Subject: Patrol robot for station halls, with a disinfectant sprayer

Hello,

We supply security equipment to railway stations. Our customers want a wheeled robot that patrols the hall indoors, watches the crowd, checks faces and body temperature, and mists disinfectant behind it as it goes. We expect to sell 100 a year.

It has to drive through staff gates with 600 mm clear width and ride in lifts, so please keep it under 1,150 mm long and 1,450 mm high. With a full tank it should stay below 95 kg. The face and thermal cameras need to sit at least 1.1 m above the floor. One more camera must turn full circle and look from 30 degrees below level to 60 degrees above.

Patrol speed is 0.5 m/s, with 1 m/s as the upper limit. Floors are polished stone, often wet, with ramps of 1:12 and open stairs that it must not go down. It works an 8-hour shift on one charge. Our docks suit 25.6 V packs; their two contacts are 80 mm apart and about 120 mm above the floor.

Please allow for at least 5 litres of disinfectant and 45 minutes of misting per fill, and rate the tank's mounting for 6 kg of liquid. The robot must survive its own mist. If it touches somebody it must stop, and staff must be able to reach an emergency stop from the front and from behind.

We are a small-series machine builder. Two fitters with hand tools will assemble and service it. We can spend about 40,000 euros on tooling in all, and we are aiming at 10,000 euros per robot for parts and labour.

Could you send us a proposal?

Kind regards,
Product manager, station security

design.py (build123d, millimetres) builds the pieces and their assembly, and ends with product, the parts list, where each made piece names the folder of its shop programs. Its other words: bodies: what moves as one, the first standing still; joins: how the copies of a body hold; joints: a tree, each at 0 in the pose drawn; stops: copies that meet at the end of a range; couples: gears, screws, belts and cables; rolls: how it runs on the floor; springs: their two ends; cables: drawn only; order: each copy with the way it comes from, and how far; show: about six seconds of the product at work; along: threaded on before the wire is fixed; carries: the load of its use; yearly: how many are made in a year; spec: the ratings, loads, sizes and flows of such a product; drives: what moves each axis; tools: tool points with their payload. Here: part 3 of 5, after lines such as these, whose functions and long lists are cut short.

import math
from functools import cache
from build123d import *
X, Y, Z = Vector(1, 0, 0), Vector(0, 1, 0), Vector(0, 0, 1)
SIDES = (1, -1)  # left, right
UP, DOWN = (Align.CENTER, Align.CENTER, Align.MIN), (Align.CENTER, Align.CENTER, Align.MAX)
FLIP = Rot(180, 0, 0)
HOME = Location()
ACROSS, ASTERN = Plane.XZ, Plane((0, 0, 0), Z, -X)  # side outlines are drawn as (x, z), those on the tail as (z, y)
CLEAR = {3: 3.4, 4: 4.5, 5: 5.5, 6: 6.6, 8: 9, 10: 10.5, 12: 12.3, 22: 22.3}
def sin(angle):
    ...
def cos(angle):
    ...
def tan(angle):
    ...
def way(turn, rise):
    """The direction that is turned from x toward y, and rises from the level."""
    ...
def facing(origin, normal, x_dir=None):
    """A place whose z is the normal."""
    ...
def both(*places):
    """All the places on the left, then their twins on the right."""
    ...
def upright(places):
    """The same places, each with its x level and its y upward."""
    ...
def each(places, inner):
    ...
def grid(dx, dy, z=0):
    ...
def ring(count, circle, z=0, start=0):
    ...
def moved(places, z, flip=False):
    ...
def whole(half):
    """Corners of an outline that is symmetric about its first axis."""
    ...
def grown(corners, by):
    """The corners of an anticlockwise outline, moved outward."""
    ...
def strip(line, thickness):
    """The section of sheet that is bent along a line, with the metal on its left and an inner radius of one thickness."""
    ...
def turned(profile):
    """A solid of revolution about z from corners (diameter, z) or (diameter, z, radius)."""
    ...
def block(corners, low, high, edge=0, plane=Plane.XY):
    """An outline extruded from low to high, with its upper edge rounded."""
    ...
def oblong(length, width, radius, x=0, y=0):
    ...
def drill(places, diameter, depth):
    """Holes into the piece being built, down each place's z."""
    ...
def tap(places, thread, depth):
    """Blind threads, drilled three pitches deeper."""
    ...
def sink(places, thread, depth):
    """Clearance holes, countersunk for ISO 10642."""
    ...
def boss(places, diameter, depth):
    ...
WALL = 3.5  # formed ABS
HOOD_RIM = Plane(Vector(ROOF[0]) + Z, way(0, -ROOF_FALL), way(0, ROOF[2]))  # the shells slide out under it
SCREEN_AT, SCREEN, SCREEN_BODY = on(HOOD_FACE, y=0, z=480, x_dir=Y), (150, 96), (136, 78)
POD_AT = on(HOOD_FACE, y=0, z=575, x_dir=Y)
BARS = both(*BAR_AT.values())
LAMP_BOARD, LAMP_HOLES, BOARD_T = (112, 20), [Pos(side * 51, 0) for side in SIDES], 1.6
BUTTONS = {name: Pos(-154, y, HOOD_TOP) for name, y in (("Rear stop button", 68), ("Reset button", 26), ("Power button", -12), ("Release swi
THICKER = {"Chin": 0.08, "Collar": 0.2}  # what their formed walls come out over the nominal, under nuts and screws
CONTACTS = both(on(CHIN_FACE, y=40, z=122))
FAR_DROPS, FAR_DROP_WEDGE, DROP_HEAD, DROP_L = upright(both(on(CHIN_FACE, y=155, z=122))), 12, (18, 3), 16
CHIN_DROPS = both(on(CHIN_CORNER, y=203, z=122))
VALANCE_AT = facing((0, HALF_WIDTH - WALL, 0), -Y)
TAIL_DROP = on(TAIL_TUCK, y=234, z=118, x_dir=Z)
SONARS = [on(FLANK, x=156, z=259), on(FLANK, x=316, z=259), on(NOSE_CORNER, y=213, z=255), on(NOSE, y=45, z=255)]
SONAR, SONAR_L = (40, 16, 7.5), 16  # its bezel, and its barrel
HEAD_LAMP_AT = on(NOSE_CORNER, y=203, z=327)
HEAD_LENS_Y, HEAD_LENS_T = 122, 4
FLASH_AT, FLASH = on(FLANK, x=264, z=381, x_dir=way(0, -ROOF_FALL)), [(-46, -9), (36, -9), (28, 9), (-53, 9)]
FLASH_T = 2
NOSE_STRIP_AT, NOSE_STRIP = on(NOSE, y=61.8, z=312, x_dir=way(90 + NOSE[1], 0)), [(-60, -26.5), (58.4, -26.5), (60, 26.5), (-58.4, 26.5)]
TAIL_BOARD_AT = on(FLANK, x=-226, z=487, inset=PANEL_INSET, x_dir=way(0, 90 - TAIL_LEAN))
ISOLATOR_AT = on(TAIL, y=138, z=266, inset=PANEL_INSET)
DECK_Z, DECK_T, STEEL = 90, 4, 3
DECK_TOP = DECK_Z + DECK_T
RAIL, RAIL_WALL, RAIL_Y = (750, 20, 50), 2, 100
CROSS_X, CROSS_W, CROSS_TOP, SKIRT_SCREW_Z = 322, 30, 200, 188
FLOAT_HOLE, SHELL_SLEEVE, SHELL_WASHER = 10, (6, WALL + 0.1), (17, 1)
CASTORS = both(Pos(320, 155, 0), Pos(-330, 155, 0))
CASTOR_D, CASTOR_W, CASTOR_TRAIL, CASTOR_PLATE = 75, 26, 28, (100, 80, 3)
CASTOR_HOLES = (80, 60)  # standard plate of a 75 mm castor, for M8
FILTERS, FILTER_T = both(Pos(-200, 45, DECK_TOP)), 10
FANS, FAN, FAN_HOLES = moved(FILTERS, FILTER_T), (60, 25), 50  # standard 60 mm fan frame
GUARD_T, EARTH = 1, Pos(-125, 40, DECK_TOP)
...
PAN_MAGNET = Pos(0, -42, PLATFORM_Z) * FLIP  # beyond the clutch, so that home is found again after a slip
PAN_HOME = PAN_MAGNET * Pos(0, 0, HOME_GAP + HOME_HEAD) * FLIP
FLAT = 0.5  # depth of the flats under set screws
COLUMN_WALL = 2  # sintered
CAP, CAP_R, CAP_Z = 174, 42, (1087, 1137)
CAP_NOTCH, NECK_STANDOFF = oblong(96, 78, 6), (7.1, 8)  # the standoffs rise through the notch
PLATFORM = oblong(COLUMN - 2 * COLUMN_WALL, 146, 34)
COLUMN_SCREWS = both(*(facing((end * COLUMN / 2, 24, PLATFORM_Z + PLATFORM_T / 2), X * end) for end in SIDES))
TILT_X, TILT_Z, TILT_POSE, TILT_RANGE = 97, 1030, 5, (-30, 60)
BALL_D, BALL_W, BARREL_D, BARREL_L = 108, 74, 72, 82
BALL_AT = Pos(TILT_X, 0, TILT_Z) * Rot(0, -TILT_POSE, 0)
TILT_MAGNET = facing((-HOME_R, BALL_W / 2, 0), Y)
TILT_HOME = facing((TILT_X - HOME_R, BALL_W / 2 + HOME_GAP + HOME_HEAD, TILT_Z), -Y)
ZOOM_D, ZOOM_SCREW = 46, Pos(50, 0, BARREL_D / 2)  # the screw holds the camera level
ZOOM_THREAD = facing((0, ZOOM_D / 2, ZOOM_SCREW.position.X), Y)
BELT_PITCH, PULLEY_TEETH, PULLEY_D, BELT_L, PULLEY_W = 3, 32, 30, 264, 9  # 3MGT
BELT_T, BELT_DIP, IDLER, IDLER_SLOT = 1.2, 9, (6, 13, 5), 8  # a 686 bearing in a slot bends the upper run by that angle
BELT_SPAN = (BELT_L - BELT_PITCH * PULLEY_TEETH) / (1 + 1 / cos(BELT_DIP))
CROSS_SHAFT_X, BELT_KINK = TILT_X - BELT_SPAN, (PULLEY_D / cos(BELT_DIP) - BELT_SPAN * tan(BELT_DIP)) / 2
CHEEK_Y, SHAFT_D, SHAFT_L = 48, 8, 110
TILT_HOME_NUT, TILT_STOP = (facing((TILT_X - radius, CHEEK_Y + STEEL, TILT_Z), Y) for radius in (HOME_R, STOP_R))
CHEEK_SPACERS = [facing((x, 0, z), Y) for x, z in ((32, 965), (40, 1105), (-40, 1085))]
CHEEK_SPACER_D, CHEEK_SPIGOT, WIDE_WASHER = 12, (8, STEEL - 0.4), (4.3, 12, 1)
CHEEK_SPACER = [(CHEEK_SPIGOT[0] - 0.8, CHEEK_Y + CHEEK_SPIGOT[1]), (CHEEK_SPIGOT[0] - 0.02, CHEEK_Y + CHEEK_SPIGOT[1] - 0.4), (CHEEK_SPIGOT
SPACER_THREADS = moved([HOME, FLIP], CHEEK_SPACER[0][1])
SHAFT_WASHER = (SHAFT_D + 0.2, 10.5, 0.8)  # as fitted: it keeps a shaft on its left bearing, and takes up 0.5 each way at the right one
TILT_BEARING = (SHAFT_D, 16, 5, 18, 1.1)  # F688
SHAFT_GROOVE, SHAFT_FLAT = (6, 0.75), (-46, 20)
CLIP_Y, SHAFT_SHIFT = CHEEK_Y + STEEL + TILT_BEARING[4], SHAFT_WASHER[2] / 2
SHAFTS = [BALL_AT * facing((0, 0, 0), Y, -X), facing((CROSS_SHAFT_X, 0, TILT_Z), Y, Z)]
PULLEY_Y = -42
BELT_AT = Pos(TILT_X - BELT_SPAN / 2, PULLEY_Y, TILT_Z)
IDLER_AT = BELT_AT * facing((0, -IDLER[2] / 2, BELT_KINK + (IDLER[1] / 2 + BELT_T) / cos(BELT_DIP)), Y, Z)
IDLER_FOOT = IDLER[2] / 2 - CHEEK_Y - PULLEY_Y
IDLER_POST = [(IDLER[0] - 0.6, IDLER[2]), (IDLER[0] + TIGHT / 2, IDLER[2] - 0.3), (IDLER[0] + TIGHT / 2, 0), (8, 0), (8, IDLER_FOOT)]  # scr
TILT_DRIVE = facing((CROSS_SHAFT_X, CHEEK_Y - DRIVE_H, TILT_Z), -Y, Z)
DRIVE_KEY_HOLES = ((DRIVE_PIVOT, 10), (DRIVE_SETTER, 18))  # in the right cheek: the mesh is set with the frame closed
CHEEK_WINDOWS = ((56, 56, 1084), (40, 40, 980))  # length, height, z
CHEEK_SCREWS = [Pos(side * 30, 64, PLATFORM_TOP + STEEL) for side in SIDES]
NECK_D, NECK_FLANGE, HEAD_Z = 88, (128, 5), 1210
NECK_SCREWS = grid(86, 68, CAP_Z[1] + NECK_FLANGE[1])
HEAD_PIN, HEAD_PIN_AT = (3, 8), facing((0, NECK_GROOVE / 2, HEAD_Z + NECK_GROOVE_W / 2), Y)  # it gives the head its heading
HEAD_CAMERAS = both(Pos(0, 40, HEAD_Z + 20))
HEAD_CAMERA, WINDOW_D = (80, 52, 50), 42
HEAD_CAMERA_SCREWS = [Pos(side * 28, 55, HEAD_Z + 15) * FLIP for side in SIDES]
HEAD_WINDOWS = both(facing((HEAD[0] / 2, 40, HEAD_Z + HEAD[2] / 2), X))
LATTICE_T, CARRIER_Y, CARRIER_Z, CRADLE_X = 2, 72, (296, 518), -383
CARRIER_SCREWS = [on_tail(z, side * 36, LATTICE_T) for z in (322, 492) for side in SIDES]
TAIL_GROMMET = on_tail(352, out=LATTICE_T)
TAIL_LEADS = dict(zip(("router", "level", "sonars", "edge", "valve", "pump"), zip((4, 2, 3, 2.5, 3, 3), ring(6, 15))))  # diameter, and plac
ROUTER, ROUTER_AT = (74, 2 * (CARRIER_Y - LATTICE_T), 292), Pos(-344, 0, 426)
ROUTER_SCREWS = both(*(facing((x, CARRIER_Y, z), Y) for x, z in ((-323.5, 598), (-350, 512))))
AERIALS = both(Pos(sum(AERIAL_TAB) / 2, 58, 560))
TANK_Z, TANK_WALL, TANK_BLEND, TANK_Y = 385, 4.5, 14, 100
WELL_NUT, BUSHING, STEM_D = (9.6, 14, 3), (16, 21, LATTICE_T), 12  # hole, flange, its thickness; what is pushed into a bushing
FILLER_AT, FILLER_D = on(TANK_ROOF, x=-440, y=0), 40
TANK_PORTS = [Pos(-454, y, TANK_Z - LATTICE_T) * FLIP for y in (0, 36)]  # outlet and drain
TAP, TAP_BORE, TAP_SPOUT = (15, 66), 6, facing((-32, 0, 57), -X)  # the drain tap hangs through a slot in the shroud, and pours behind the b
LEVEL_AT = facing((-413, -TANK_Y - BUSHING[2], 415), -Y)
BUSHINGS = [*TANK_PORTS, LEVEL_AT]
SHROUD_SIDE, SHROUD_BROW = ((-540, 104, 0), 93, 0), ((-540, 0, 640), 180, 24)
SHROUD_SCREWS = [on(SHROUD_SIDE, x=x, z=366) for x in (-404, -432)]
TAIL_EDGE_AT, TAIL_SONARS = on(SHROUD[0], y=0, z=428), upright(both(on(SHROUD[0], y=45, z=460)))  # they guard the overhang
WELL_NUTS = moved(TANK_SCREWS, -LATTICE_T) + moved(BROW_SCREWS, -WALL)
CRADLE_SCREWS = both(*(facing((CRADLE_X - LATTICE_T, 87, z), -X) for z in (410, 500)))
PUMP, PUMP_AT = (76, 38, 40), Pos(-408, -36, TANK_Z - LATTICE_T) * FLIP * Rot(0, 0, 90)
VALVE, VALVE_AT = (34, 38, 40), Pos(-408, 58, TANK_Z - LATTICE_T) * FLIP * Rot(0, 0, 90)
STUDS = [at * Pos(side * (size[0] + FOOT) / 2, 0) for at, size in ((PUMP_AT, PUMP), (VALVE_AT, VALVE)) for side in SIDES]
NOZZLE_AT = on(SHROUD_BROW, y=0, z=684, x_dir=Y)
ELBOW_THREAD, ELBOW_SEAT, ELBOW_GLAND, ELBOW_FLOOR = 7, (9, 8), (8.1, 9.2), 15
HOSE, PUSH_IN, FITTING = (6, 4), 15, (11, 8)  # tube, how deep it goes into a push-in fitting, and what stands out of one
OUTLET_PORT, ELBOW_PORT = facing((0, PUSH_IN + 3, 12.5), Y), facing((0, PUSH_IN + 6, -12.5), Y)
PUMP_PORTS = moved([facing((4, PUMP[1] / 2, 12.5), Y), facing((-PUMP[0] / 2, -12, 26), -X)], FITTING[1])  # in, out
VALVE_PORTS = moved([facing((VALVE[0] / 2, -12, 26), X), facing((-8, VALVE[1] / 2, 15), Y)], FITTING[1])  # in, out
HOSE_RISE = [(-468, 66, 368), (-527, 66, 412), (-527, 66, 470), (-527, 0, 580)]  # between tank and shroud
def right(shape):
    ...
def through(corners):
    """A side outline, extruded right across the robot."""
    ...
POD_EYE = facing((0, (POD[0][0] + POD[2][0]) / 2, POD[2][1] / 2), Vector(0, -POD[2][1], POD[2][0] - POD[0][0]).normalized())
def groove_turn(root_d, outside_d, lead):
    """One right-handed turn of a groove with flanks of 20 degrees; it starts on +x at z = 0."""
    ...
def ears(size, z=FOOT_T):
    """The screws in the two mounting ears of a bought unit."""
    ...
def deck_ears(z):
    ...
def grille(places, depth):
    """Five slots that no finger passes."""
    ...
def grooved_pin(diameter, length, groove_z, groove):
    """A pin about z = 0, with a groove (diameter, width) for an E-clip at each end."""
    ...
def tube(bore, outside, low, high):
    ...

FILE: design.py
def make_spindle():
    with BuildPart() as part:
        add(turned([(SPINDLE_BORE, SPINDLE_LOW), *SPINDLE, (SPINDLE_BORE, SPINDLE[-1][1])]))
        add(tube(RELIEF[0], 30, *RELIEF[1:]), mode=Mode.SUBTRACT)
        with Locations((SPINDLE_D / 2 - CLUTCH_FLAT + 2, 0, COLLAR_TOP)):
            Box(4, SPINDLE_D, PAN_DRIVE.position.Z + WHEEL_SEAT_Z - COLLAR_TOP, align=UP, mode=Mode.SUBTRACT)
        tap(moved(SPINDLE_SCREWS, -PLATFORM_T), 4, 8)
    return part.part


def make_clutch_hub():
    with BuildPart() as part:
        add(turned([(SHAFT_D, HUB_LOW), *CLUTCH_HUB, (SHAFT_D, HUB_TOP)]))
        with Locations((SPINDLE_D / 2 - CLUTCH_FLAT + 2, 0, HUB_LOW)):
            Box(4, SPINDLE_D, WHEEL_SEAT_Z - HUB_LOW, align=UP, mode=Mode.SUBTRACT)
        drill([WHEEL_SCREW], 4, TILT_HUB / 2)
    return part.part


@cache
def make_clutch_plate():
    """Its flat keeps a slipping wheel from turning the springs and their nut."""
    with BuildPart() as part:
        with BuildSketch():
            Circle(CLUTCH_D / 2)
            Circle(SPINDLE_D / 2 + 0.1, mode=Mode.SUBTRACT)
            with Locations((SPINDLE_D / 2 - CLUTCH_FLAT + 2.1, 0)):
                Rectangle(4, SPINDLE_D)
        extrude(amount=CLUTCH_T)
    return part.part


def make_platform():
    with BuildPart() as part:
        add(block(PLATFORM, PLATFORM_Z, PLATFORM_TOP))
        tap(moved(COLUMN_SCREWS, -COLUMN_WALL), 3, 8.5)
        drill([Pos(0, 0, PLATFORM_TOP)], PILOT_D, PLATFORM_T)
        drill(SPINDLE_SCREWS, CLEAR[4], PLATFORM_T)
        drill(moved(both(*CHEEK_SCREWS), -STEEL), 4, PLATFORM_T)
        drill([PAN_MAGNET], MAGNET[0] + 0.1, MAGNET[1])
    return part.part


@cache
def cheek():
    outer, top = CHEEK_Y + STEEL, CAP_Z[1] - NECK_STANDOFF[1] + STEEL
    line = [(outer + 21, PLATFORM_TOP + STEEL), (outer, PLATFORM_TOP + STEEL), (outer, top), (outer - 26, top)]
    nose = TILT_X + 13.5
    side = [(-42, PLATFORM_Z), (42, PLATFORM_Z), (42, 960, 10), (64, TILT_Z - 13.5, 6), (nose, TILT_Z - 13.5, 13), (nose, TILT_Z + 13.5, 13), (64, TILT_Z + 13.5, 6),
            (52, 1090, 10), (52, top + 1), (-52, top + 1), (-52, 985, 10), (-42, 960, 10)]
    with BuildPart() as part:
        extrude((Plane.YZ * strip(line, STEEL)).faces(), 120, both=True)
        add(through(side), mode=Mode.INTERSECT)
        add([block(oblong(w, h, 10, y=z), -outer, -CHEEK_Y, plane=ACROSS) for w, h, z in CHEEK_WINDOWS], mode=Mode.SUBTRACT)
        drill(moved(SHAFTS, outer), TILT_BEARING[1] - TIGHT, STEEL)
        drill(moved(CHEEK_SPACERS, outer), CHEEK_SPIGOT[0], STEEL)
        drill(CHEEK_SCREWS, CLEAR[5], STEEL)
        drill(moved(NECK_SCREWS[::2], -NECK_FLANGE[1]), NECK_STANDOFF[0], NECK_STANDOFF[1])
    return part.part


def make_left_cheek():
    with BuildPart() as part:
        add(cheek())
        drill([TILT_DRIVE * DRIVE_PIVOT], 4, BRACKET_FLOOR + STEEL)
        drill([TILT_DRIVE * DRIVE_SETTER], 5, BRACKET_FLOOR + STEEL)
        drill([TILT_HOME_NUT, TILT_STOP], 6, STEEL)
    return part.part


def make_right_cheek():
    with BuildPart() as part:
        add(right(cheek()))
        with BuildSketch(Plane(IDLER_AT)):
            SlotCenterToCenter(IDLER_SLOT, CLEAR[4])
        extrude(amount=IDLER_FOOT - STEEL, mode=Mode.SUBTRACT)
        for at, d in DRIVE_KEY_HOLES:
            drill([TILT_DRIVE * at * FLIP], d, 2 * CHEEK_Y)
    return part.part


@cache
def make_cheek_spacer():
    half = [(0, CHEEK_SPACER[0][1]), *CHEEK_SPACER]
    with BuildPart() as part:
        add(turned([*((d, -z) for d, z in half), *reversed(half)]))
        tap(SPACER_THREADS, 4, 10)
    return part.part


def make_idler_post():
    return turned([(4, IDLER[2]), *IDLER_POST, (4, IDLER_FOOT)])


@cache
def make_tilt_shaft():
    with BuildPart() as part:
        add(grooved_pin(SHAFT_D - 0.01, SHAFT_L, CLIP_Y + SHAFT_SHIFT, SHAFT_GROOVE))
        with Locations((SHAFT_D / 2 - FLAT + 2, 0, sum(SHAFT_FLAT) / 2)):
            Box(4, SHAFT_D, SHAFT_FLAT[1] - SHAFT_FLAT[0], mode=Mode.SUBTRACT)
        drill([facing((SHAFT_D / 2, 0, SHAFT_SHIFT), X)], 3, SHAFT_D)
    return part.part


@cache
def make_worm_bracket():
    """The motor's pilot and the steady bearing's seat are reamed in line."""
    leg, end, floor = MOTOR_X + BRACKET_LEG, STEADY_X + BRACKET_LEG, BRACKET_FLOOR - DRIVE_H
    side = [(MOTOR_X, -DRIVE_H), (end, -DRIVE_H), (end, floor), (leg, floor), (leg, MOTOR / 2), (MOTOR_X, MOTOR / 2)]
    with BuildPart() as part:
        add(block(side, -CENTRES - MOTOR / 2, MOTOR / 2 - CENTRES, plane=ACROSS))
        with Locations((end - BRACKET_LEG / 2, CENTRES, floor)):
            Box(BRACKET_LEG, BRACKET_EAR, BRACKET_EAR / 2 - floor, align=UP)
        drill(moved([WORM_AT], leg), MOTOR_PILOT + 0.02, BRACKET_LEG)
        drill(moved([WORM_AT], end), STEADY[1] - TIGHT, BRACKET_LEG)
        drill(MOTOR_SCREWS, CLEAR[3], BRACKET_LEG)
        drill([Pos(0, 0, floor)], BRACKET_RELIEF, BRACKET_FLOOR)
        sink([DRIVE_PIVOT], 4, BRACKET_FLOOR)
        with BuildSketch(Plane(SETTER_SLOT_AT)):
            SlotOverall(*SETTER_SLOT)
        extrude(amount=-BRACKET_FLOOR, mode=Mode.SUBTRACT)
    return part.part


@cache
def make_worm():
    """One start, right-handed; the groove crosses +x at z = 0."""
    turn = groove_turn(WORM_ROOT, WORM_D, LEAD)
    with BuildPart() as part:
        add(turned([(0, WORM[0][1]), *WORM, (0, WORM[-1][1])]))
        for k in range(-3, 3):
            add(Pos(0, 0, k * LEAD) * turn, mode=Mode.SUBTRACT)
        drill([Pos(0, 0, WORM_HUB[0]) * FLIP], MOTOR_SHAFT[0], WORM_BORE)
        drill([WORM_SCREW], 3, WORM_D / 2)
    return part.part


@cache
def wheel_teeth():
    """Involute teeth at the worm's lead angle; one is centred on +y."""
    pitch, tip = WHEEL_PITCH_D / 2, WORM_WHEEL_D / 2
    pressure = math.atan(tan(20) / cos(LEAD_ANGLE))
    involute = lambda angle: math.tan(angle) - angle
    half = lambda r: (LEAD - 2 * BACKLASH) / 4 / pitch + involute(pressure) - involute(math.acos(pitch * math.cos(pressure) / r))
    twist = math.degrees(FACE_W * tan(LEAD_ANGLE) / pitch)
    point = lambda k, side, r: way(90 + 360 * k / TEETH + side * math.degrees(half(r)), 0) * r
    radii = (pitch - 1.25 * MODULE, pitch - 0.3 * MODULE, tip)
    with BuildSketch() as teeth:
        with BuildLine():
            for k in range(TEETH):
                rise, fall = [point(k, -1, r) for r in radii], [point(k, 1, r) for r in radii[::-1]]
                ThreePointArc(rise)
                Line(rise[-1], fall[0])
                ThreePointArc(fall)
                Line(fall[-1], point(k + 1, -1, radii[0]))
        make_face()
    return Solid.extrude_linear_with_rotation(teeth.face(), (0, 0, -FACE_W / 2), (0, 0, FACE_W), twist)


@cache
def make_pan_wheel():
    with BuildPart() as part:
        add(wheel_teeth())
        Hole(WHEEL_BORE / 2)
    return part.part


def make_tilt_wheel():
    return make_pan_wheel()


# ---------------------------------------------------------------- standard parts and bought units

# d: head diameter and height, key size
CAP_HEAD = {3: (5.5, 3, 2.5), 4: (7, 4, 3), 5: (8.5, 5, 4), 6: (10, 6, 5), 8: (13, 8, 6)}
BUTTON_HEAD = {3: (5.7, 1.65, 2), 4: (7.6, 2.2, 2.5), 5: (9.5, 2.75, 3), 6: (10.5, 3.3, 4)}
PAN_HEAD = {2.2: (4.2, 1.8, 1.5), 2.9: (5.5, 2.4, 2), 3.5: (6.6, 2.9, 2.5), 4.2: (8, 3.5, 3)}


def hexagon(flats, low, high, mode=Mode.ADD):
    with BuildSketch(Plane.XY.offset(low)) as face:
        RegularPolygon(flats / 2, 6, major_radius=False)
    extrude(face.faces(), high - low, mode=mode)


@cache
def make_screw(standard, d, length):
    tip = [(0, -length), (0.8 * d, -length), (d, 0.1 * d - length)]
    if standard == "TAPPING":
        tip = [(0, -length), (0.2 * d, -length), (d, 0.8 * d - length)]
    across, high, key = {"ISO4762": CAP_HEAD, "ISO7380": BUTTON_HEAD, "TAPPING": PAN_HEAD}.get(standard, {}).get(d, (d, 0, d / 2))
    head = {"ISO4762": [(d, 0), (across, 0), (across, 0.9 * high), (0.9 * across, high)],
            "ISO7380": [(d, 0), (across, 0), (across, 0.15 * high), (0.8 * across, 0.65 * high), (0.5 * across, high)],
            "TAPPING": [(d, 0), (across, 0), (across, 0.55 * high), (0.65 * across, high)],
            "ISO10642": [(d, -0.62 * d), (2.24 * d, 0)]}.get(standard, [(d, 0)])
    with BuildPart() as part:
        add(turned([*tip, *head, (0, high)]))
        if standard == "ISO4017":
            hexagon(13, 0, 5.3)
        else:
            hexagon(key, high - 0.4 * d, high, Mode.SUBTRACT)
    return part.part


@cache
def make_nut(d, flats, high, collar=0):
    with BuildPart() as part:
        hexagon(flats, 0, high)
        if collar:
            add(tube(d, flats - 1, high, collar))
        Hole(d / 2)
    return part.part


@cache
def make_ring(bore, outside, high):
    return tube(bore, outside, 0, high)


@cache
def make_clip(groove, outside, thickness, mouth):
    with BuildPart() as part:
        add(tube(groove, outside, 0, thickness))
        Box(outside, mouth, thickness, align=(Align.MIN, Align.CENTER, Align.MIN), mode=Mode.SUBTRACT)
    return part.part


@cache
def make_flange_nut():
    with BuildPart() as part:
        add(turned([(0, 0), (NUT_FLANGE, 0), (NUT_FLANGE, 1.2), (12, 2.6), (12, 9.4), (0, 9.4)]))
        hexagon(13, 1.2, 7.6)
        Hole(4)
    return part.part


@cache
def make_clinch_nut(d):
    shank, body, high = CLINCH[d]
    return turned([(d, -CLINCH_SHANK), (shank, -CLINCH_SHANK), (shank, 0), (body, 0), (body, high), (d, high)])


@cache
def make_stud():
    return turned([(0, 0), (4, 0), (4, STUD_L - 0.5), (3.1, STUD_L), (0, STUD_L)])


@cache
def make_pillar():
    with BuildPart() as part:
        hexagon(7, 0, PILLAR_L)
        boss([HOME], 4, 5)
        drill([Pos(0, 0, PILLAR_L)], 4, 10)
    return part.part


def make_lock_nut(bore, outside, high):
    with BuildPart() as part:
        add(turned([(bore, 0), (outside - 6, 0), (outside, -1.5), (outside, -high), (bore, -high)]))
        with Locations(*ring(4, outside)):
            Box(4, 4, high, align=DOWN, mode=Mode.SUBTRACT)
    return part.part


@cache
def make_disc_spring(size):
    """Its outer rim lies on z = 0."""
    bore, outside, t, high = size
    return turned([(bore, high - t), (outside - 1, 0), (outside, 0), (outside, t), (bore + 1, high), (bore, high)])


@cache
def make_shell_washer():
    (sleeve, length), (flange, t) = SHELL_SLEEVE, SHELL_WASHER
    return turned([(4.2, 0), (sleeve, 0), (sleeve, length), (flange, length), (flange - t, length + t), (4.2, length + t)])


@cache
def make_visor_plug():
    d = PLUG_HOLE
    return turned([(0, 0), (d - 3, 0), (d - 3, -WALL - 2), (d - 1, -WALL - 2), (d + 1, -WALL), (d, -WALL), (d, 0), (d + 3, 0), (d + 2, 0.8), (0, 0.8)])


def make_socket_cap():
    """Its tether isn't drawn"""
    d, high, _ = PANEL_UNITS["Charge socket"][-1]
    return turned([(0, high), (d - 1, high), (d - 1, 0.5), (d + 4, 0.5), (d + 4, high + 2.5, 2), (0, high + 2.5)])


@cache
def make_eccentric():
    with BuildPart() as body:
        hexagon(10, 0, ECCENTRIC_H)
        boss([HOME], *ECCENTRIC)
    with BuildPart() as part:
        add(Pos(-THROW, 0) * body.part)
        Hole(2.55)
    return part.part


def make_dowel(d, length):
    return turned([(0, 0), (0.8 * d, 0), (d, 0.1 * d), (d, length - 0.1 * d), (0.8 * d, length), (0, length)])


@cache
def make_bump_pad():
    """Its top is hollow for the spring bolt's nut."""
    high = SPRING_TOP - BUMP_Z
    return turned([(8.4, 0), (PAD_D, 0), (PAD_D, high), (15.5, high), (15.5, high - 7), (8.4, high - 7)])


def race(size):
    return size[0] + 0.32 * (size[1] - size[0])


@cache
def make_inner_ring(size):
    bore, high, edge = size[0], size[2], 0.6 if size[0] > 10 else 0.2
    return turned([(bore, edge), (bore + 2 * edge, 0), (race(size), 0), (race(size), high), (bore + 2 * edge, high), (bore, high - edge)])


@cache
def make_outer_ring(size):
    """A flange, if it has one, lies at z = 0."""
    flange = [(size[3], 0), (size[3], size[4]), (size[1], size[4])] if len(size) > 3 else [(size[1] - 0.6, 0), (size[1], 0.3)]
    return turned([(race(size) + 0.1, 0), *flange, (size[1], size[2] - 0.3), (size[1] - 0.6, size[2]), (race(size) + 0.1, size[2])])


@cache
def make_o_ring(bore):
    with BuildPart() as part:
        Torus((bore + 1.5) / 2, 0.75)
    return part.part


@cache
def make_tyre():
    grooves = [(WHEEL_D - d, z + dz) for z in (16, 32) for d, dz in ((0, 0), (4, 0), (4, 2), (0, 2))]
    return turned([(RIM_D + 0.1, 0), (WHEEL_D, 0, 10), *grooves, (WHEEL_D, TYRE_W, 10), (RIM_D + 0.1, TYRE_W, 4)])


@cache
def make_stator():
    web = AXLE_FLANGE[2]
    with BuildPart() as part:
        add(turned([(25.05, web), (100, web), (100, 7), (132, 7), (132, 33), (100, 33), (100, web + STATOR_WEB), (25.05, web + STATOR_WEB)]))
        with Locations(*ring(24, 132, 20)):
            Box(20, 3, 26, mode=Mode.SUBTRACT)
        drill(moved(STATOR_SCREWS, -4), CLEAR[4], STATOR_WEB)
        drill([Pos(*BRAKE_LEAD, web + STATOR_WEB)], 5, STATOR_WEB)
    return part.part


@cache
def make_magnet_ring():
    with BuildPart() as part:
        add(tube(ROTOR_BORE, ROTOR_D - 0.1, 9, 31))
        with Locations(*ring(POLES, ROTOR_BORE, 20)):
            Box(2 * POLE_T, POLE_GAP, 22, mode=Mode.SUBTRACT)
    return part.part


@cache
def make_brake():
    with BuildPart() as part:
        add(tube(26, 86, AXLE_FLANGE[2] + STATOR_WEB, BRAKE_END))
        add([tube(0, BRAKE_DISC[1] + 1, BRAKE_DISC[2] - 0.15, BRAKE_DISC[3] + 0.15), tube(0, BRAKE_HUB[2] + 2, BRAKE_HUB[3] - 1.5, BRAKE_END)], mode=Mode.SUBTRACT)
        drill(moved(STATOR_SCREWS, 15), 7.8, 15)
        drill(STATOR_SCREWS, CLEAR[4], 4)
    return part.part


def splined(play):
    """The outside of the brake's hub, with a lead-in at its inner end."""
    _, root, tip, low = BRAKE_HUB
    with BuildPart() as part:
        with BuildSketch(Plane.XY.offset(low)):
            Circle((root + play) / 2)
            with PolarLocations(root / 2, SPLINES):
                Rectangle(2 * (tip - root), SPLINE_W + play)
        extrude(amount=CAVITY - low)
        add(turned([(0, low), (tip - 2, low), (tip + play, low + 1), (tip + play, CAVITY), (0, CAVITY)]), mode=Mode.INTERSECT)
    return part.part


@cache
def make_armature():
    with BuildPart() as part:
        add(tube(*BRAKE_DISC))
        add(splined(SPLINE_PLAY), mode=Mode.SUBTRACT)
    return part.part


@cache
def make_brake_hub():
    with BuildPart() as part:
        add(splined(0))
        Hole(BRAKE_HUB[0] / 2)
        sink(HUB_SCREWS, 4, CAVITY - BRAKE_HUB[3])
    return part.part


@cache
def make_read_head():
    return block(oblong(12, 18, 1, x=-33), 4, AXLE_FLANGE[2])


@cache
def make_castor_plate():
    low = DECK_Z - CASTOR_PLATE[2]
    with BuildPart() as part:
        add(block(oblong(*CASTOR_PLATE[:2], 8), low, DECK_Z))
        boss([Pos(0, 0, low)], 56, 4)
        drill([Pos(0, 0, DECK_Z)], 12.1, 8)
        drill(grid(*CASTOR_HOLES, DECK_Z), CLEAR[8], CASTOR_PLATE[2])
    return part.part


CASTOR_AXLE = facing((-CASTOR_TRAIL, 0, CASTOR_D / 2), Y)


@cache
def make_castor_fork():
    leg = [(-20, 79), (-42, 30, 8), (-20, 24, 8), (20, 70), (20, 79)]
    with BuildPart() as part:
        add(turned([(0, 77), (54, 77), (54, 83), (12, 83), (12, DECK_Z - 1), (0, DECK_Z - 1)]))
        add([block(leg, y, y + 2.5, plane=ACROSS) for y in (15, -17.5)])
        add(CASTOR_AXLE * turned([(0, -21), (13, -21), (13, -17), (8, -17), (8, 17), (13, 17), (13, 21), (0, 21)]))
    return part.part


@cache
def make_castor_hub():
    return turned([(8.1, -14.8), (20, -14.8), (24, -9), (56, -11), (56, -3), (60, -3), (60, 3), (56, 3), (56, 11), (24, 9), (20, 14.8), (8.1, 14.8)])


@cache
def make_castor_tread():
    return turned([(56, -CASTOR_W / 2), (CASTOR_D, -CASTOR_W / 2, 6), (CASTOR_D, CASTOR_W / 2, 6), (56, CASTOR_W / 2), (56, 3), (60, 3), (60, -3), (56, -3)])


@cache
def make_panel_unit(thread, length, *head):
    """A unit whose threaded barrel goes through a panel at z = 0."""
    return turned([(0, -length), (thread - 1, -length), (thread, 0.5 - length), (thread, 0), *head, (0, head[-1][1])])


@cache
def make_sonar(wedge):
    """Its face looks down from the barrel by the bezel's angle."""
    face = Pos(0, 0, 2 + SONAR[1] / 2 * tan(wedge)) * Rot(wedge, 0, 0)
    with BuildPart() as part:
        add(block(oblong(*SONAR), 0, SONAR[1]))
        split(bisect_by=Plane(face), keep=Keep.BOTTOM)
        boss([HOME], 12, SONAR_L)
        drill([face * Pos(side * 10, 0) for side in SIDES], 11, 0.6)
    return part.part


@cache
def make_far_drop_sensor():
    """Its face looks up from the barrel by the bezel's angle."""
    d, high = DROP_HEAD
    with BuildPart() as part:
        add(make_panel_unit(12, DROP_L, (d, 0), (d, 3 * high)))
        split(bisect_by=Plane(Pos(0, 0, high + d / 2 * tan(FAR_DROP_WEDGE)) * Rot(-FAR_DROP_WEDGE, 0, 0)), keep=Keep.BOTTOM)
    return part.part


def make_isolator_key():
    with BuildPart() as part:
        add(block(oblong(28, 8, 3), 10, 22, 2))
        add(turned([(0, 1), (12, 1), (12, 4), (7, 4), (7, 10), (0, 10)]))
    return part.part


def sockets_of(size, count):
    return [Pos((k - (count - 1) / 2) * size[0] / (count + 0.5), -size[1] / 3.2, size[2]) for k in range(count)]


@cache
def make_unit(size, sockets, foot=FOOT_T, fins=0):
    """A boxed unit on two ears, with its sockets in the lid."""
    length, width, high = size
    with BuildPart() as part:
        add(block(oblong(length + 2 * FOOT, width, 3), 0, foot))
        add(block(oblong(length, width, 3), 0, high, 1.5))
        if fins:
            with Locations((0, width / 6, high)), GridLocations(length / (fins + 1), 0, fins, 1):
                Box(length / (fins + 1) / 2, width / 2, 12, mode=Mode.SUBTRACT)
        with Locations(*sockets_of(size, sockets)):
            Box(*SOCKET, align=DOWN, mode=Mode.SUBTRACT)
        drill(ears(size, foot), CLEAR[4], foot)
    return part.part


def push_in(ports, length):
    """Push-in fittings on the piece being built, and the passages from them to its middle."""
    boss(ports, FITTING[0], length)
    drill(ports, HOSE[0], PUSH_IN)
    for at in ports:
        drill([at], HOSE[1], at.position.dot(Plane(at).z_dir))


def make_wet_unit(size, ports):
    """The pump or the valve: two push-in ports, and the chamber between them."""
    with BuildPart() as part:
        add(make_unit(size, 1, 4))
        push_in(ports, FITTING[1])
        drill([Pos(0, -3, 30)], 24, 21)
    return part.part


def make_hose(start, end, *corners):
    """Tube between two ports, square to each."""
    ends = [at.position for at in moved([start, end], -PUSH_IN)]
    with BuildLine() as path:
        FilletPolyline(ends[0], *corners, ends[1], radius=3 * HOSE[0]) if corners else Line(*ends)
    with BuildPart() as part:
        with BuildSketch(Plane(moved([start], -PUSH_IN)[0])):
            Circle(HOSE[0] / 2)
            Circle(HOSE[1] / 2, mode=Mode.SUBTRACT)
        sweep(path=path.line)
    return part.part


def make_suction_hose():
    start, end = TANK_PORTS[0] * OUTLET_PORT, PUMP_AT * PUMP_PORTS[0]
    return make_hose(start, end, (start.position.X, end.position.Y, end.position.Z))


def make_pressure_hose():
    return make_hose(PUMP_AT * PUMP_PORTS[1], VALVE_AT * VALVE_PORTS[0])


def make_nozzle_hose():
    end = moved([NOZZLE_AT], -WALL)[0] * ELBOW_PORT
    return make_hose(VALVE_AT * VALVE_PORTS[1], end, *HOSE_RISE, moved([end], (end.position.X - HOSE_RISE[-1][0]) / sin(SHROUD_BROW[2]))[0].position)


def make_din_rail():
    width, high, back, t = DIN
    half = [(0, back / 2), (high - t, back / 2), (high - t, width / 2), (high, width / 2), (high, back / 2 - t), (t, back / 2 - t)]
    with BuildPart() as part:
        add(block([(y, z) for z, y in whole(half)], -DIN_L / 2, DIN_L / 2, plane=Plane.YZ))
        drill([DIN_AT.inverse() * at for at in DIN_SCREWS], CLEAR[4], t)
    return part.part


def terminals_of(size):
    """Those on a unit's upper shoulder, then those on its lower one."""
    wide, long, high = size
    columns, rows = int(wide // 9), int((long / 2 - DIN_NOSE) // 11)
    return [Pos((k - (columns - 1) / 2) * wide / columns, side * (long / 2 - 6 - 10 * row), 0.7 * high) for side in SIDES for row in range(rows) for k in range(columns)]


@cache
def make_din_unit(size):
    wide, long, high = size
    rail, top, _, t = DIN
    half = [(top, rail / 2), (top - t, rail / 2), (top - t, rail / 2 - 2), (top - 3, rail / 2 - 2), (top - 3, long / 2), (0.7 * high, long / 2), (0.7 * high, DIN_NOSE), (high, DIN_NOSE)]
    with BuildPart() as part:
        add(block([(y, z) for z, y in whole(half)], -wide / 2, wide / 2, plane=Plane.YZ))
        drill(terminals_of(size), 6.5, SOCKET[2])
    return part.part


def make_safety_relay():
    with BuildPart() as part:
        add(make_din_unit(DIN_UNITS["Safety relay"][0]))
        with Locations(*SPEED_INPUTS):
            Box(*SOCKET, align=DOWN, mode=Mode.SUBTRACT)
    return part.part


def make_battery():
    with BuildPart() as part:
        Box(*BATTERY, align=UP)
        fillet(part.edges(), 4)
        with Locations(*BATTERY_SOCKETS.values()):
            Box(16, 16, SOCKET[2], align=DOWN, mode=Mode.SUBTRACT)
        with Locations((0, 0, BATTERY[2])):  # the handle, flush in its well
            Box(84, 100, 26, align=DOWN, mode=Mode.SUBTRACT)
            Box(22, 100, 8, align=DOWN)
    return part.part


@cache
def make_strap_pad():
    with BuildPart() as part:
        Box(*STRAP_PAD, align=DOWN)
    return part.part


@cache
def make_fan():
    with BuildPart() as part:
        add(block(oblong(FAN[0], FAN[0], 4), 0, FAN[1]))
        add(tube(26, FAN[0] - 3, 0, FAN[1]), mode=Mode.SUBTRACT)
        with Locations(*ring(7, 41, FAN[1] / 2)):
            Box(18, 1.2, 20, rotation=(35, 0, 0))
        drill(grid(FAN_HOLES, FAN_HOLES, FAN[1]), CLEAR[4], FAN[1])
    return part.part


@cache
def make_fan_filter():
    """The cassette; its washable mat isn't drawn"""
    with BuildPart() as part:
        add(block(oblong(FAN[0], FAN[0], 4), 0, FILTER_T))
        drill([Pos(0, 0, FILTER_T)], FAN[0] - 4, FILTER_T - 2)
        grille([Pos(0, 0, 2)], 2)
        drill(grid(FAN_HOLES, FAN_HOLES, FILTER_T), CLEAR[4], FILTER_T)
    return part.part


@cache
def make_fan_guard():
    with BuildPart() as part:
        add([tube(d - 2 * GUARD_T, d, 0, GUARD_T) for d in (16, 30, 44, 58)])
        with Locations(*ring(4, 42, GUARD_T / 2, 45)):
            Box(28, GUARD_T, GUARD_T)
        boss(grid(FAN_HOLES, FAN_HOLES, GUARD_T), 8, GUARD_T)
        drill(grid(FAN_HOLES, FAN_HOLES, GUARD_T), CLEAR[4], GUARD_T)
    return part.part


@cache
def make_speaker():
    with BuildPart() as part:
        add(block(oblong(70, 70, 6), 0, FOOT_T))
        add(turned([(0, 0), (62, 0), (62, 5), (40, 18), (44, 18), (44, 32), (0, 32)]))
        add(turned([(0, 0), (56, 0), (20, 14), (0, 10)]), mode=Mode.SUBTRACT)
        drill(grid(SPEAKER_HOLES, SPEAKER_HOLES, FOOT_T), CLEAR[4], FOOT_T)
    return part.part


def make_screen():
    with BuildPart() as part:
        add(block(oblong(*SCREEN, 5), 0, 2))
        add(block(oblong(*SCREEN_BODY, 4), -12, 0))
    return part.part


def make_depth_camera():
    with BuildPart() as part:
        add(block(oblong(69.6, 19.6, 4), -15, 0))
        add(block(oblong(76, 26, 6), 0, 1.5))
        drill([Pos(x, 0, 1.5) for x in (-24, 0, 24)], 9, 0.8)
    return part.part


def make_lidar_base():
    with BuildPart() as part:
        add(turned([(0, 0), (LIDAR_D, 0), (LIDAR_D, LIDAR_BASE), (0, LIDAR_BASE)]))
        drill([LIDAR_AT.inverse() * at for at in moved(LIDAR_SCREWS, -WALL)], 5, 10)
    return part.part


def make_lidar():
    return turned([(0, LIDAR_BASE), (LIDAR_D - 2, LIDAR_BASE), (LIDAR_D - 2, LIDAR_H - 12), (LIDAR_D, LIDAR_H - 12), (LIDAR_D, LIDAR_H, 5), (0, LIDAR_H)])


def make_slip_ring():
    with BuildPart() as part:
        boss([HOME], *SLIP_BODY)
        boss([HOME], *SLIP_FLANGE)
        drill([HOME], SLIP_ROTOR[0] + 0.1, 20)
        drill(SLIP_SCREWS, CLEAR[5], SLIP_FLANGE[1])
    return part.part


def make_slip_rotor():
    return tube(0, SLIP_ROTOR[0], -19.8, SLIP_ROTOR[1])


@cache
def make_stepper():
    with BuildPart() as part:
        Box(MOTOR, MOTOR, MOTOR_L, align=DOWN)
        chamfer(part.edges().filter_by(Axis.Z), 3.5)
        Cylinder(MOTOR_PILOT / 2, 2, align=UP)
        drill([Pos(0, 0, 2)], MOTOR_SHAFT[0] + 0.1, 12)
        add(tube(0, 30.2, -38, -10), mode=Mode.SUBTRACT)
        drill(grid(MOTOR_HOLES, MOTOR_HOLES), 3, MOTOR_THREAD)
    return part.part


@cache
def make_stepper_rotor():
    d, length = MOTOR_SHAFT
    with BuildPart() as part:
        add(turned([(0, -37.9), (30, -37.9), (30, -10.1), (d - 0.02, -10.1), (d - 0.02, length - 0.4), (d - 0.8, length), (0, length)]))
        with Locations((d / 2 - FLAT + 1, 0, 4)):
            Box(2, d, length, align=UP, mode=Mode.SUBTRACT)
    return part.part


@cache
def make_plain_pulley():
    with BuildPart() as part:
        add(tube(SHAFT_D, PULLEY_D, -PULLEY_W / 2, PULLEY_W / 2))
        drill(ring(PULLEY_TEETH, PULLEY_D - 0.4, PULLEY_W / 2), 0.6 * BELT_PITCH, PULLEY_W)
        drill([facing((PULLEY_D / 2, 0, 0), X)], 4, PULLEY_D / 2)
    return part.part


def make_pulley():
    """Its two flanges guide the belt."""
    with BuildPart() as part:
        add(make_plain_pulley())
        add([tube(SHAFT_D, PULLEY_D + 4, z, z + 1.2) for z in (-PULLEY_W / 2, PULLEY_W / 2 - 1.2)])
    return part.part


def make_belt():
    r = PULLEY_D / 2
    x, top = BELT_SPAN / 2 + r, r * tan(45 + BELT_DIP / 2)
    inside = [(-x, -r, r - 0.01), (x, -r, r - 0.01), (x, top, r - 0.01), (0, BELT_KINK, IDLER[1] / 2 + BELT_T), (-x, top, r - 0.01)]
    with BuildPart() as part:
        add(block(grown(inside, BELT_T), -3, 3, plane=ACROSS))
        add(block(inside, -3, 3, plane=ACROSS), mode=Mode.SUBTRACT)
    return part.part


def make_zoom_camera():
    with BuildPart() as part:
        add(turned([(0, 20), (ZOOM_D, 20), (ZOOM_D, BARREL_L - 6), (59.6, BARREL_L - 6), (59.6, BARREL_L - 2), (40, BARREL_L - 2), (30, BARREL_L - 5), (0, BARREL_L - 4)]))
        drill([ZOOM_THREAD], 3, 8)
    return part.part


def head_camera_holes(side):
    return [Pos(at.position.X, side * (at.position.Y - HEAD_CAMERAS[0].position.Y), 0) * FLIP for at in HEAD_CAMERA_SCREWS]

def make_head_camera(side):
    with BuildPart() as part:
        add(block(oblong(*HEAD_CAMERA[:2], 3), 0, HEAD_CAMERA[2]))
        boss([facing((58, 0, HEAD_CAMERA[2] / 2), X)], 34, 20)
        drill(head_camera_holes(side), 4, 9)
    return part.part


def router_holes():
    return [ROUTER_AT.inverse() * at for at in moved(ROUTER_SCREWS, -LATTICE_T)]


def make_router():
    with BuildPart() as part:
        add(block(oblong(*ROUTER[:2], 12), 0, ROUTER[2], 7))
        drill(router_holes(), 4, 8)
    return part.part


def make_grommet():
    """It closes round each of the sprayer's leads."""
    with BuildPart() as part:
        add(turned([(0, 2), (GROMMET_D + 6, 2, 1), (GROMMET_D + 6, 0), (GROMMET_D, 0), (GROMMET_D, -STEEL), (GROMMET_D + 1.6, -STEEL), (GROMMET_D - 2, -STEEL - 3), (0, -STEEL - 3)]))
        for d, at in TAIL_LEADS.values():
            drill(moved([at], 2), d, STEEL + 5)
    return part.part


@cache
def make_lead_clamp():
    """It grips a hub's two leads where their slack loop ends."""
    with BuildPart() as part:
        add(block(oblong(*LEAD_CLAMP[:2], 2), 0, LEAD_CLAMP[2], 1))
        add(turned([(0, 0), (CLAMP_STUD, 0), (CLAMP_STUD, -DECK_T), (CLAMP_STUD + 1.4, -DECK_T), (CLAMP_STUD - 2, -DECK_T - 3), (0, -DECK_T - 3)]))
        for d, _, x in HUB_LEAD_SIZES.values():
            drill([facing((x, LEAD_CLAMP[1] / 2, LEAD_CLAMP[2] / 2), Y)], d, LEAD_CLAMP[1])
    return part.part


@cache
def make_axle_bung():
    with BuildPart() as part:
        add(turned([(0, 1.5), (17, 1.5), (17, 0), (AXLE_BORE + 0.9, 0), (AXLE_BORE + 0.9, -7), (AXLE_BORE, -8), (0, -8)]))
        for d, x, _ in HUB_LEAD_SIZES.values():
            drill([Pos(x, 0, 2)], d, 10)
    return part.part


def tank_grommet(size, bore, length):
    """The corners of a rubber sleeve in the tank's wall, with its flange outside and its lip inside."""
    hole, flange, high = size
    inside = -high - TANK_WALL
    return [(bore, 0), (flange, 0), (flange, -high), (hole + 0.3, -high), (hole + 0.3, inside - 0.1), (hole + 1.6, inside - 0.1), (hole - 1, inside - 3), (hole - 1, -length)]


@cache
def make_bushing():
    return turned([*tank_grommet(BUSHING, STEM_D - 0.4, 10), (STEM_D - 0.4, -10)])


@cache
def make_well_nut():
    return turned([*tank_grommet(WELL_NUT, 5, 18), (0, -18), (0, -15.5), (5, -15.5)])


def stem():
    """What a bushing grips; its barb lies behind the bushing's lip."""
    return turned([(0, 0), (STEM_D, 0), (STEM_D, -10), (STEM_D + 1, -10), (STEM_D - 1, -13), (0, -13)])


def make_level_sensor():
    with BuildPart() as part:
        add([stem(), turned([(0, 0), (16, 0), (16, 5, 2), (0, 5)])])
    return part.part


def make_outlet():
    with BuildPart() as part:
        hexagon(17, 0, 7)
        add(stem())
        with Locations((0, 0, 7)):
            Box(12, 14, 12, align=UP)
        push_in([OUTLET_PORT], PUSH_IN)
        drill([Pos(0, 0, -13) * FLIP], HOSE[1], 28)
    return part.part


def tap_plug(play):
    low, end = TAP_SPOUT.position.Z - 7, TAP[1]
    return turned([(0, low - play), (10 + play, low - play), (10 + play, end - 4 - play), (12 + play, end - 4 - play), (12 + play, end - 2 + play), (10 + play, end - 2 + play), (10 + play, end + 1), (0, end + 1)])


def make_drain_tap():
    """Its square body can't turn in the shroud's slot."""
    with BuildPart() as part:
        add([stem(), block(oblong(TAP[0], TAP[0], 2), 0, TAP[1])])
        boss([TAP_SPOUT], 10, -TAP_SPOUT.position.X)
        add(tap_plug(0.06), mode=Mode.SUBTRACT)
        drill([TAP_SPOUT], TAP_BORE, -TAP_SPOUT.position.X)
        Hole(TAP_BORE / 2)
    return part.part


def make_drain_plug():
    """The tap's hollow plug with its wing; a quarter turn brings its port to the spout."""
    port = facing((0, 6, TAP_SPOUT.position.Z), Y)
    with BuildPart() as part:
        add([tap_plug(0), block(oblong(6, 30, 2.5), TAP[1] + 1, TAP[1] + 13, 2)])
        drill([FLIP], TAP_BORE + 0.4, port.position.Z + TAP_BORE / 2 + 0.5)
        drill([port], TAP_BORE, 6)
    return part.part


def make_elbow():
    with BuildPart() as part:
        Box(14, 14, 19, align=DOWN)
        push_in([ELBOW_PORT], PUSH_IN)
        for bore in ((10, ELBOW_THREAD), ELBOW_SEAT, ELBOW_GLAND, (HOSE[1], ELBOW_FLOOR)):
            drill([HOME], *bore)
    return part.part


def make_filler_cap():
    with BuildPart() as part:
        add(turned([(0, 0), (FILLER_D - 5, 0), (FILLER_D - 5, -9), (FILLER_D - 2, -9), (FILLER_D + 1.6, -TANK_WALL - 1), (FILLER_D + 0.8, -TANK_WALL), (FILLER_D + 0.8, 0),
                    (52, 0), (52, 5, 2), (0, 5)]))
        drill([Pos(0, 0, 5)], 1.5, 14)
    return part.part


# ---------------------------------------------------------------- where every copy stands (left ones first)

DRIVES = [MAST * PAN_DRIVE, MAST * TILT_DRIVE]
WORMS = each(DRIVES, [WORM_AT])
TILT_SHAFTS = each([MAST], SHAFTS)
PULLEYS = moved(TILT_SHAFTS, PULLEY_Y)
PIVOTS = each(ARMS, [PIVOT])
BOLTS = each(ARMS, [Pos(SPRING_X, 0, 0)])
TOWERS = [HOME, Rot(0, 0, 180)]
FORWARD = MAST * BALL_AT * facing((0, 0, 0), X)
WHEEL_BEARINGS = each(WHEELS, [Pos(0, 0, -BEARING[2]), Pos(0, 0, CAVITY)])
PAN_BEARINGS = [MAST * Pos(0, 0, z) for z in (COLLAR_TOP - BEARING[2], LOWER_BEARING)]
TILT_BEARINGS = [at * turn * Pos(0, 0, -CLIP_Y) for turn in (FLIP, HOME) for at in TILT_SHAFTS]
WORM_BEARINGS = moved(WORMS, STEADY_X - STEADY[4])
ISOLATORS = both(ISOLATOR_AT)
STAYS = each([STAY_AT], TOWERS)
BUMPERS = {"Front left bumper": (1, 1), "Rear left bumper": (-1, 1), "Front right bumper": (1, -1), "Rear right bumper": (-1, -1)}


def behind(places, wall):
    """Where a nut stands behind a panel."""
    return moved(places, -wall, flip=True)


def twins(at, thickness):
    """A flat piece on the left, and the same one turned over on the right."""
    return [at, both(at)[1] * Pos(0, 0, thickness) * FLIP]


def set_screw(places, shaft, length):
    """A set screw along each place's x, with its tip on the shaft's flat."""
    return each(places, [facing((shaft / 2 - FLAT + length, 0, 0), X)])


PLACES = {
    "Deck": [HOME], "Rail": [Pos(0, side * RAIL_Y, DECK_TOP + RAIL[2] / 2) for side in SIDES], "Cross member": [Pos(side * CROSS_X, 0, 0) for side in SIDES],
    "Nose beam": [HOME], "Tail beam": [HOME],
    "Castor plate": CASTORS, "Castor fork": CASTORS, "Castor hub": each(CASTORS, [CASTOR_AXLE]), "Castor tread": each(CASTORS, [CASTOR_AXLE]),
    "Castor nut": each(CASTORS, grid(*CASTOR_HOLES, DECK_TOP)),
    "Swing arm": ARMS, "Saddle": ARMS, "Tie bar": [HOME], "Pivot seat": ARMS, "Pivot pin": PIVOTS,
    "Bush": each(PIVOTS, [turn * Pos(0, 0, ARM_W / 2) for turn in (HOME, FLIP)]),
    "Pivot clip": each(PIVOTS, [turn * Pos(0, 0, SEAT[1] / 2) for turn in (HOME, FLIP)]),
    "Spring": moved(BOLTS, SPRING_LOW), "Spring tower": TOWERS, "Bolt nut": moved(BOLTS, SPRING_TOP, flip=True), "Bump pad": moved(BOLTS, BUMP_Z),
    "Droop nut": moved(BOLTS, DROOP_Z, flip=True), "Tower nut": behind(each(TOWERS, TOWER_SCREWS), 2 * DECK_T),
    "Lead clamp": both(CLAMP_HOLES[1]), "Axle bung": behind(WHEELS, -AXLE_END),
    "Axle": WHEELS, "Drum": WHEELS, "Wheel cover": WHEELS, "Tyre": WHEELS, "Stator": WHEELS, "Magnet ring": WHEELS, "Brake": WHEELS, "Brake armature": WHEELS,
    "Encoder head": WHEELS, "Encoder ring": WHEELS, "Lip seal": moved(WHEELS, COVER_END + 1), "O-ring": moved(WHEELS, sum(O_GROOVE[1:]) / 2),
    "Wheel bearing inner": WHEEL_BEARINGS, "Wheel bearing outer": WHEEL_BEARINGS, "Wave washer": moved(WHEELS, AXLE_SHOULDER), "Brake hub": WHEELS,
    "Fan filter": FILTERS, "Fan": FANS, "Fan guard": moved(FANS, FAN[1]), "Speaker": SPEAKERS, "Inertial unit": [INERTIAL_AT], "Amplifier": [AMPLIFIER_AT], "Reserve pack": [RESERVE_AT],
    "Far drop sensor": FAR_DROPS, "Drop sensor": CHIN_DROPS + both(TAIL_DROP), "Drop sensor nut": behind(FAR_DROPS + CHIN_DROPS, WALL + THICKER["Chin"]) + behind(both(TAIL_DROP), WALL),
    "Battery tray": [BATTERY_AT], "Battery": [BATTERY_AT], "Battery strap": [HOME], "Strap pad": both(Pos(BATTERY_X, STRAP_PAD_Y, STRAP_TOP)),
    "Fuse holder": [POSTS[1] * FUSE_AT], "Charge diode": both(POSTS[1] * FUSE_AT)[1:],
    "Front post": POSTS[:2], "Rear post": POSTS[2:], "Rafter": RAFTERS, "Stay": STAYS, "Top plate": [MAST], "Tail plate": [HOME], "Grommet": moved([TAIL_GROMMET], -LATTICE_T),
    "Tail foot nut": behind(TAIL_FOOT_SCREWS, DECK_T + STEEL), "Carrier nut": behind(CARRIER_SCREWS, LATTICE_T + STEEL),
    "Power tray": [POWER_TRAY], "Wheel driver": each([POWER_TRAY], DRIVERS), "DIN rail": [POWER_TRAY * DIN_AT],
    **{name: [POWER_TRAY * DIN_AT * Pos(x, 0) for x in xs] for name, (_, xs) in DIN_UNITS.items()},
    "Standoff": each([POWER_TRAY * MOTION_AT], moved(MOTION_HOLES, -TRAY_T)), "Motion board": [POWER_TRAY * MOTION_AT * Pos(0, 0, STANDOFF - TRAY_T)],
    "Computer tray": [COMPUTER_TRAY], "Computer": [COMPUTER_TRAY * COMPUTER_AT], "Network switch": [COMPUTER_TRAY * NETWORK_AT],
    "Chin": [HOME], "Charge contact": CONTACTS, "Contact nut": behind(CONTACTS, WALL + THICKER["Chin"]),
    "Left shell": [HOME], "Right shell": [HOME], "Left panel": [HOME], "Right panel": [HOME], "Shell washer": moved(both(*SHELL_SCREWS), -WALL), "Valance": twins(VALANCE_AT, FLASH_T),
    "Tail seal": [HOME], "Crest seal": [HOME], "Nose seal": [HOME], "Hood seal": [HOME], "Tail gasket": [HOME], "Socket cap": ISOLATORS[:1],
    "Left head lens": [HOME], "Right head lens": [HOME], "Left tail lens": [HOME], "Right tail lens": [HOME],
    "Nose strip": twins(NOSE_STRIP_AT, HEAD_LENS_T), "Flash": twins(FLASH_AT, FLASH_T), **{name: [HOME] for name in BUMPERS},
    "Sonar": upright(both(*SONARS[:2])), "Nose sonar": upright(both(*SONARS[2:])), "Sonar nut": behind(both(*SONARS), WALL),
    "Head lamp": both(HEAD_LAMP_AT), "Head lamp nut": behind(both(HEAD_LAMP_AT), WALL),
    "Tail lamp board": moved(both(TAIL_BOARD_AT), -WALL - BOARD_T), "Charge socket": ISOLATORS[:1], "Isolator": ISOLATORS[1:], "Isolator key": ISOLATORS[1:], "Tail nut": behind(ISOLATORS, WALL),
    "Hood": [HOOD_RIM.location], "Screen": [SCREEN_AT], "Pod": [POD_AT], "Depth camera": [POD_AT * POD_EYE],
    "Red lens": BARS[::2], "Blue lens": BARS[1::2], "Bar lamp board": BARS,
    **{name: [at] for name, at in BUTTONS.items()}, "Button nut": behind(BUTTONS.values(), WALL), "Stop button": [MAST * STOP_AT], "Stop button nut": behind([MAST * STOP_AT], WALL),
    "Mast foot": [MAST], "Mast tube": [MAST], "Mast nut": behind(each([MAST], MAST_BOLTS), FLANGE_T + PLATE_T),
    "Pan housing": [MAST], "Spindle": [MAST], "Pan bearing inner": PAN_BEARINGS, "Pan bearing outer": PAN_BEARINGS, "Bearing spacer": moved(PAN_BEARINGS[1:], BEARING[2]),
    "Lock nut": [MAST * Pos(0, 0, LOWER_BEARING)], "Slip plate": [MAST], "Slip ring": [MAST * SLIP_AT], "Slip ring rotor": [MAST * SLIP_AT], "Sleeve": [MAST * Pos(0, 0, SLEEVE_Z)],
    "Clutch hub": DRIVES[1:], "Clutch lining": each(DRIVES, [Pos(0, 0, z) for z in LININGS_Z]), "Clutch plate": moved(DRIVES, CLUTCH_Z),
    "Clutch spring": each(moved(DRIVES[:1], CLUTCH_Z - DISC_SPRING[3]), [HOME, FLIP]), "Tilt clutch spring": each(moved(DRIVES[1:], CLUTCH_Z - TILT_DISC_SPRING[3]), [HOME, FLIP]),
    "Clutch nut": [at * Pos(0, 0, CLUTCH_Z - 2 * spring[3]) for at, spring in zip(DRIVES, (DISC_SPRING, TILT_DISC_SPRING))],
    "Collar": [MAST], "Visor": [MAST], "Visor plug": each([MAST], VISOR_PLUGS), "Soffit": [MAST], "Pillar": each([MAST], PILLARS),
    "Lidar base": [MAST * LIDAR_AT], "Lidar": [MAST * LIDAR_AT], "Pan plate": [MAST], "Band": each([MAST], TOWERS), "Shoulder": [MAST],
    "Ring camera": each([MAST], EYES), "Ring camera nut": behind(each([MAST], EYES), BAND_T),
    "Microphone": [MAST * MICROPHONE_AT], "Microphone nut": behind([MAST * MICROPHONE_AT], SHOULDER_WALL),
    "Worm bracket": DRIVES, "Worm": WORMS, "Stepper": moved(WORMS, MOTOR_X), "Stepper rotor": moved(WORMS, MOTOR_X),
    "Worm bearing inner": WORM_BEARINGS, "Worm bearing outer": WORM_BEARINGS, "Thrust washer": moved(WORMS, MOTOR_X + 2),
    "Eccentric": each(DRIVES, [DRIVE_SETTER]), "Pan wheel": DRIVES[:1], "Tilt wheel": DRIVES[1:], "Home magnet": behind([MAST * PAN_MAGNET, MAST * BALL_AT * TILT_MAGNET], 0),
    "Home sensor": [MAST * PAN_HOME, MAST * TILT_HOME], "Home sensor nut": [*behind([MAST * PAN_HOME], SHOULDER_WALL), MAST * TILT_HOME_NUT],
    "Platform": [MAST], "Left cheek": [MAST], "Right cheek": [MAST], "Tilt shaft": moved(TILT_SHAFTS, -SHAFT_SHIFT), "Plain pulley": PULLEYS[:1], "Pulley": PULLEYS[1:],
    "Cheek spacer": each([MAST], CHEEK_SPACERS), "Spacer washer": both(*moved(each([MAST], CHEEK_SPACERS), CHEEK_Y + STEEL)), "Cheek washer": each([MAST], both(*CHEEK_SCREWS)),
    "Belt": [MAST * BELT_AT], "Idler inner": [MAST * IDLER_AT], "Idler outer": [MAST * IDLER_AT], "Idler post": [MAST * IDLER_AT],
    "Idler washer": behind([MAST * IDLER_AT], STEEL - IDLER_FOOT), "Shaft washer": behind(TILT_BEARINGS[2:], 0),
    "Tilt bearing inner": TILT_BEARINGS, "Tilt bearing outer": TILT_BEARINGS, "Shaft clip": behind(TILT_BEARINGS[:2], 0) + behind(TILT_BEARINGS[2:], SHAFT_WASHER[2]),
    "Camera ball": [MAST * BALL_AT], "Zoom camera": [FORWARD], "Ball window": moved([FORWARD], BARREL_L - 2),
    "Front cover": [MAST], "Rear cover": [MAST], "Neck standoff": moved(each([MAST], NECK_SCREWS), -NECK_FLANGE[1] - NECK_STANDOFF[1]),
    "Neck": [MAST], "Head pin": moved([MAST * HEAD_PIN_AT], -HEAD_PIN[1] / 2), "Left head": [MAST], "Right head": [MAST],
    "Thermal camera": [MAST * HEAD_CAMERAS[0]], "Face camera": [MAST * HEAD_CAMERAS[1]],
    "Thermal window": moved([MAST * HEAD_WINDOWS[0]], -1.5), "Face window": moved([MAST * HEAD_WINDOWS[1]], -1.5),
    "Carrier": [HOME], "Router": [ROUTER_AT], "Long aerial": AERIALS[:1], "Short aerial": AERIALS[1:], "Aerial nut": behind(AERIALS, LATTICE_T),
    "Cradle": [HOME], "Tank": [HOME], "Filler cap": [FILLER_AT], "Outlet": TANK_PORTS[:1], "Drain tap": TANK_PORTS[1:], "Drain plug": TANK_PORTS[1:], "Level sensor": [LEVEL_AT],
    "Bushing": BUSHINGS, "Well nut": WELL_NUTS, "Shroud nut": behind(both(*SHROUD_SCREWS), WALL + LATTICE_T),
    "Cradle nut": behind(CRADLE_SCREWS, 2 * LATTICE_T), "Stud": moved(STUDS, -LATTICE_T), "Pump nut": moved(STUDS, 4),
    "Pump": [PUMP_AT], "Valve": [VALVE_AT], "Shroud": [HOME], "Nozzle": [NOZZLE_AT], "Elbow": moved([NOZZLE_AT], -WALL),
    "Swirl core": [NOZZLE_AT], "Nozzle seal": moved([NOZZLE_AT], -WALL - (ELBOW_SEAT[1] + ELBOW_GLAND[1]) / 2), "Nozzle nut": [NOZZLE_AT],
    "Tail bumper": [HOME], "Tail sonar": TAIL_SONARS, "Tail sonar nut": behind(TAIL_SONARS, WALL),
    "Suction hose": [HOME], "Pressure hose": [HOME], "Nozzle hose": [HOME],
}

# name: standard, thread, length, places. Screws in tapped metal go in with medium thread locker, but those that touch ABS with a dry nylon patch.
SCREWS = {
    "Castor bolt": ("ISO4017", 8, 20, each(CASTORS, moved(grid(*CASTOR_HOLES), DECK_Z - CASTOR_PLATE[2], flip=True))),
    "Seat screw": ("ISO4762", 8, 16, each(ARMS, SEAT_SCREWS)),
    "Saddle screw": ("ISO4762", 8, 45, each(ARMS, SADDLE_SCREWS)),
    "Tie bolt": ("ISO4017", 8, 30, each(ARMS, TIE_BOLTS)),
    "Spring bolt": ("ISO4017", 8, 160, moved(BOLTS, SPRING_TOP + DECK_T)),
    "Tower screw": ("ISO4762", 6, 16, each(TOWERS, TOWER_SCREWS)),
    "Stator screw": ("ISO4762", 4, 12, each(WHEELS, STATOR_SCREWS)),
    "Hub screw": ("ISO10642", 4, 16, each(WHEELS, HUB_SCREWS)),
    "Cover screw": ("ISO7380", 4, 16, each(WHEELS, COVER_SCREWS)),
    "Fan screw": ("ISO4762", 4, 40, each(FANS, grid(FAN_HOLES, FAN_HOLES, FAN[1] + GUARD_T))),
    "Earth screw": ("ISO4762", 4, 6, [EARTH]),
    "Deck unit screw": ("ISO7380", 4, 8, each(SPEAKERS, grid(SPEAKER_HOLES, SPEAKER_HOLES, FOOT_T)) + deck_ears(FOOT_T)),
    "Strap screw": ("TAPPING", 4.2, 9.5, STRAP_SCREWS),
    "Post foot screw": ("ISO4762", 8, 20, moved(POSTS, DECK_Z, flip=True)),
    "Post head screw": ("ISO4762", 8, 20, moved(POSTS, PLATE_TOP)),
    "Fuse screw": ("ISO7380", 4, 10, each(PLACES["Fuse holder"] + PLACES["Charge diode"], ears(FUSE))),
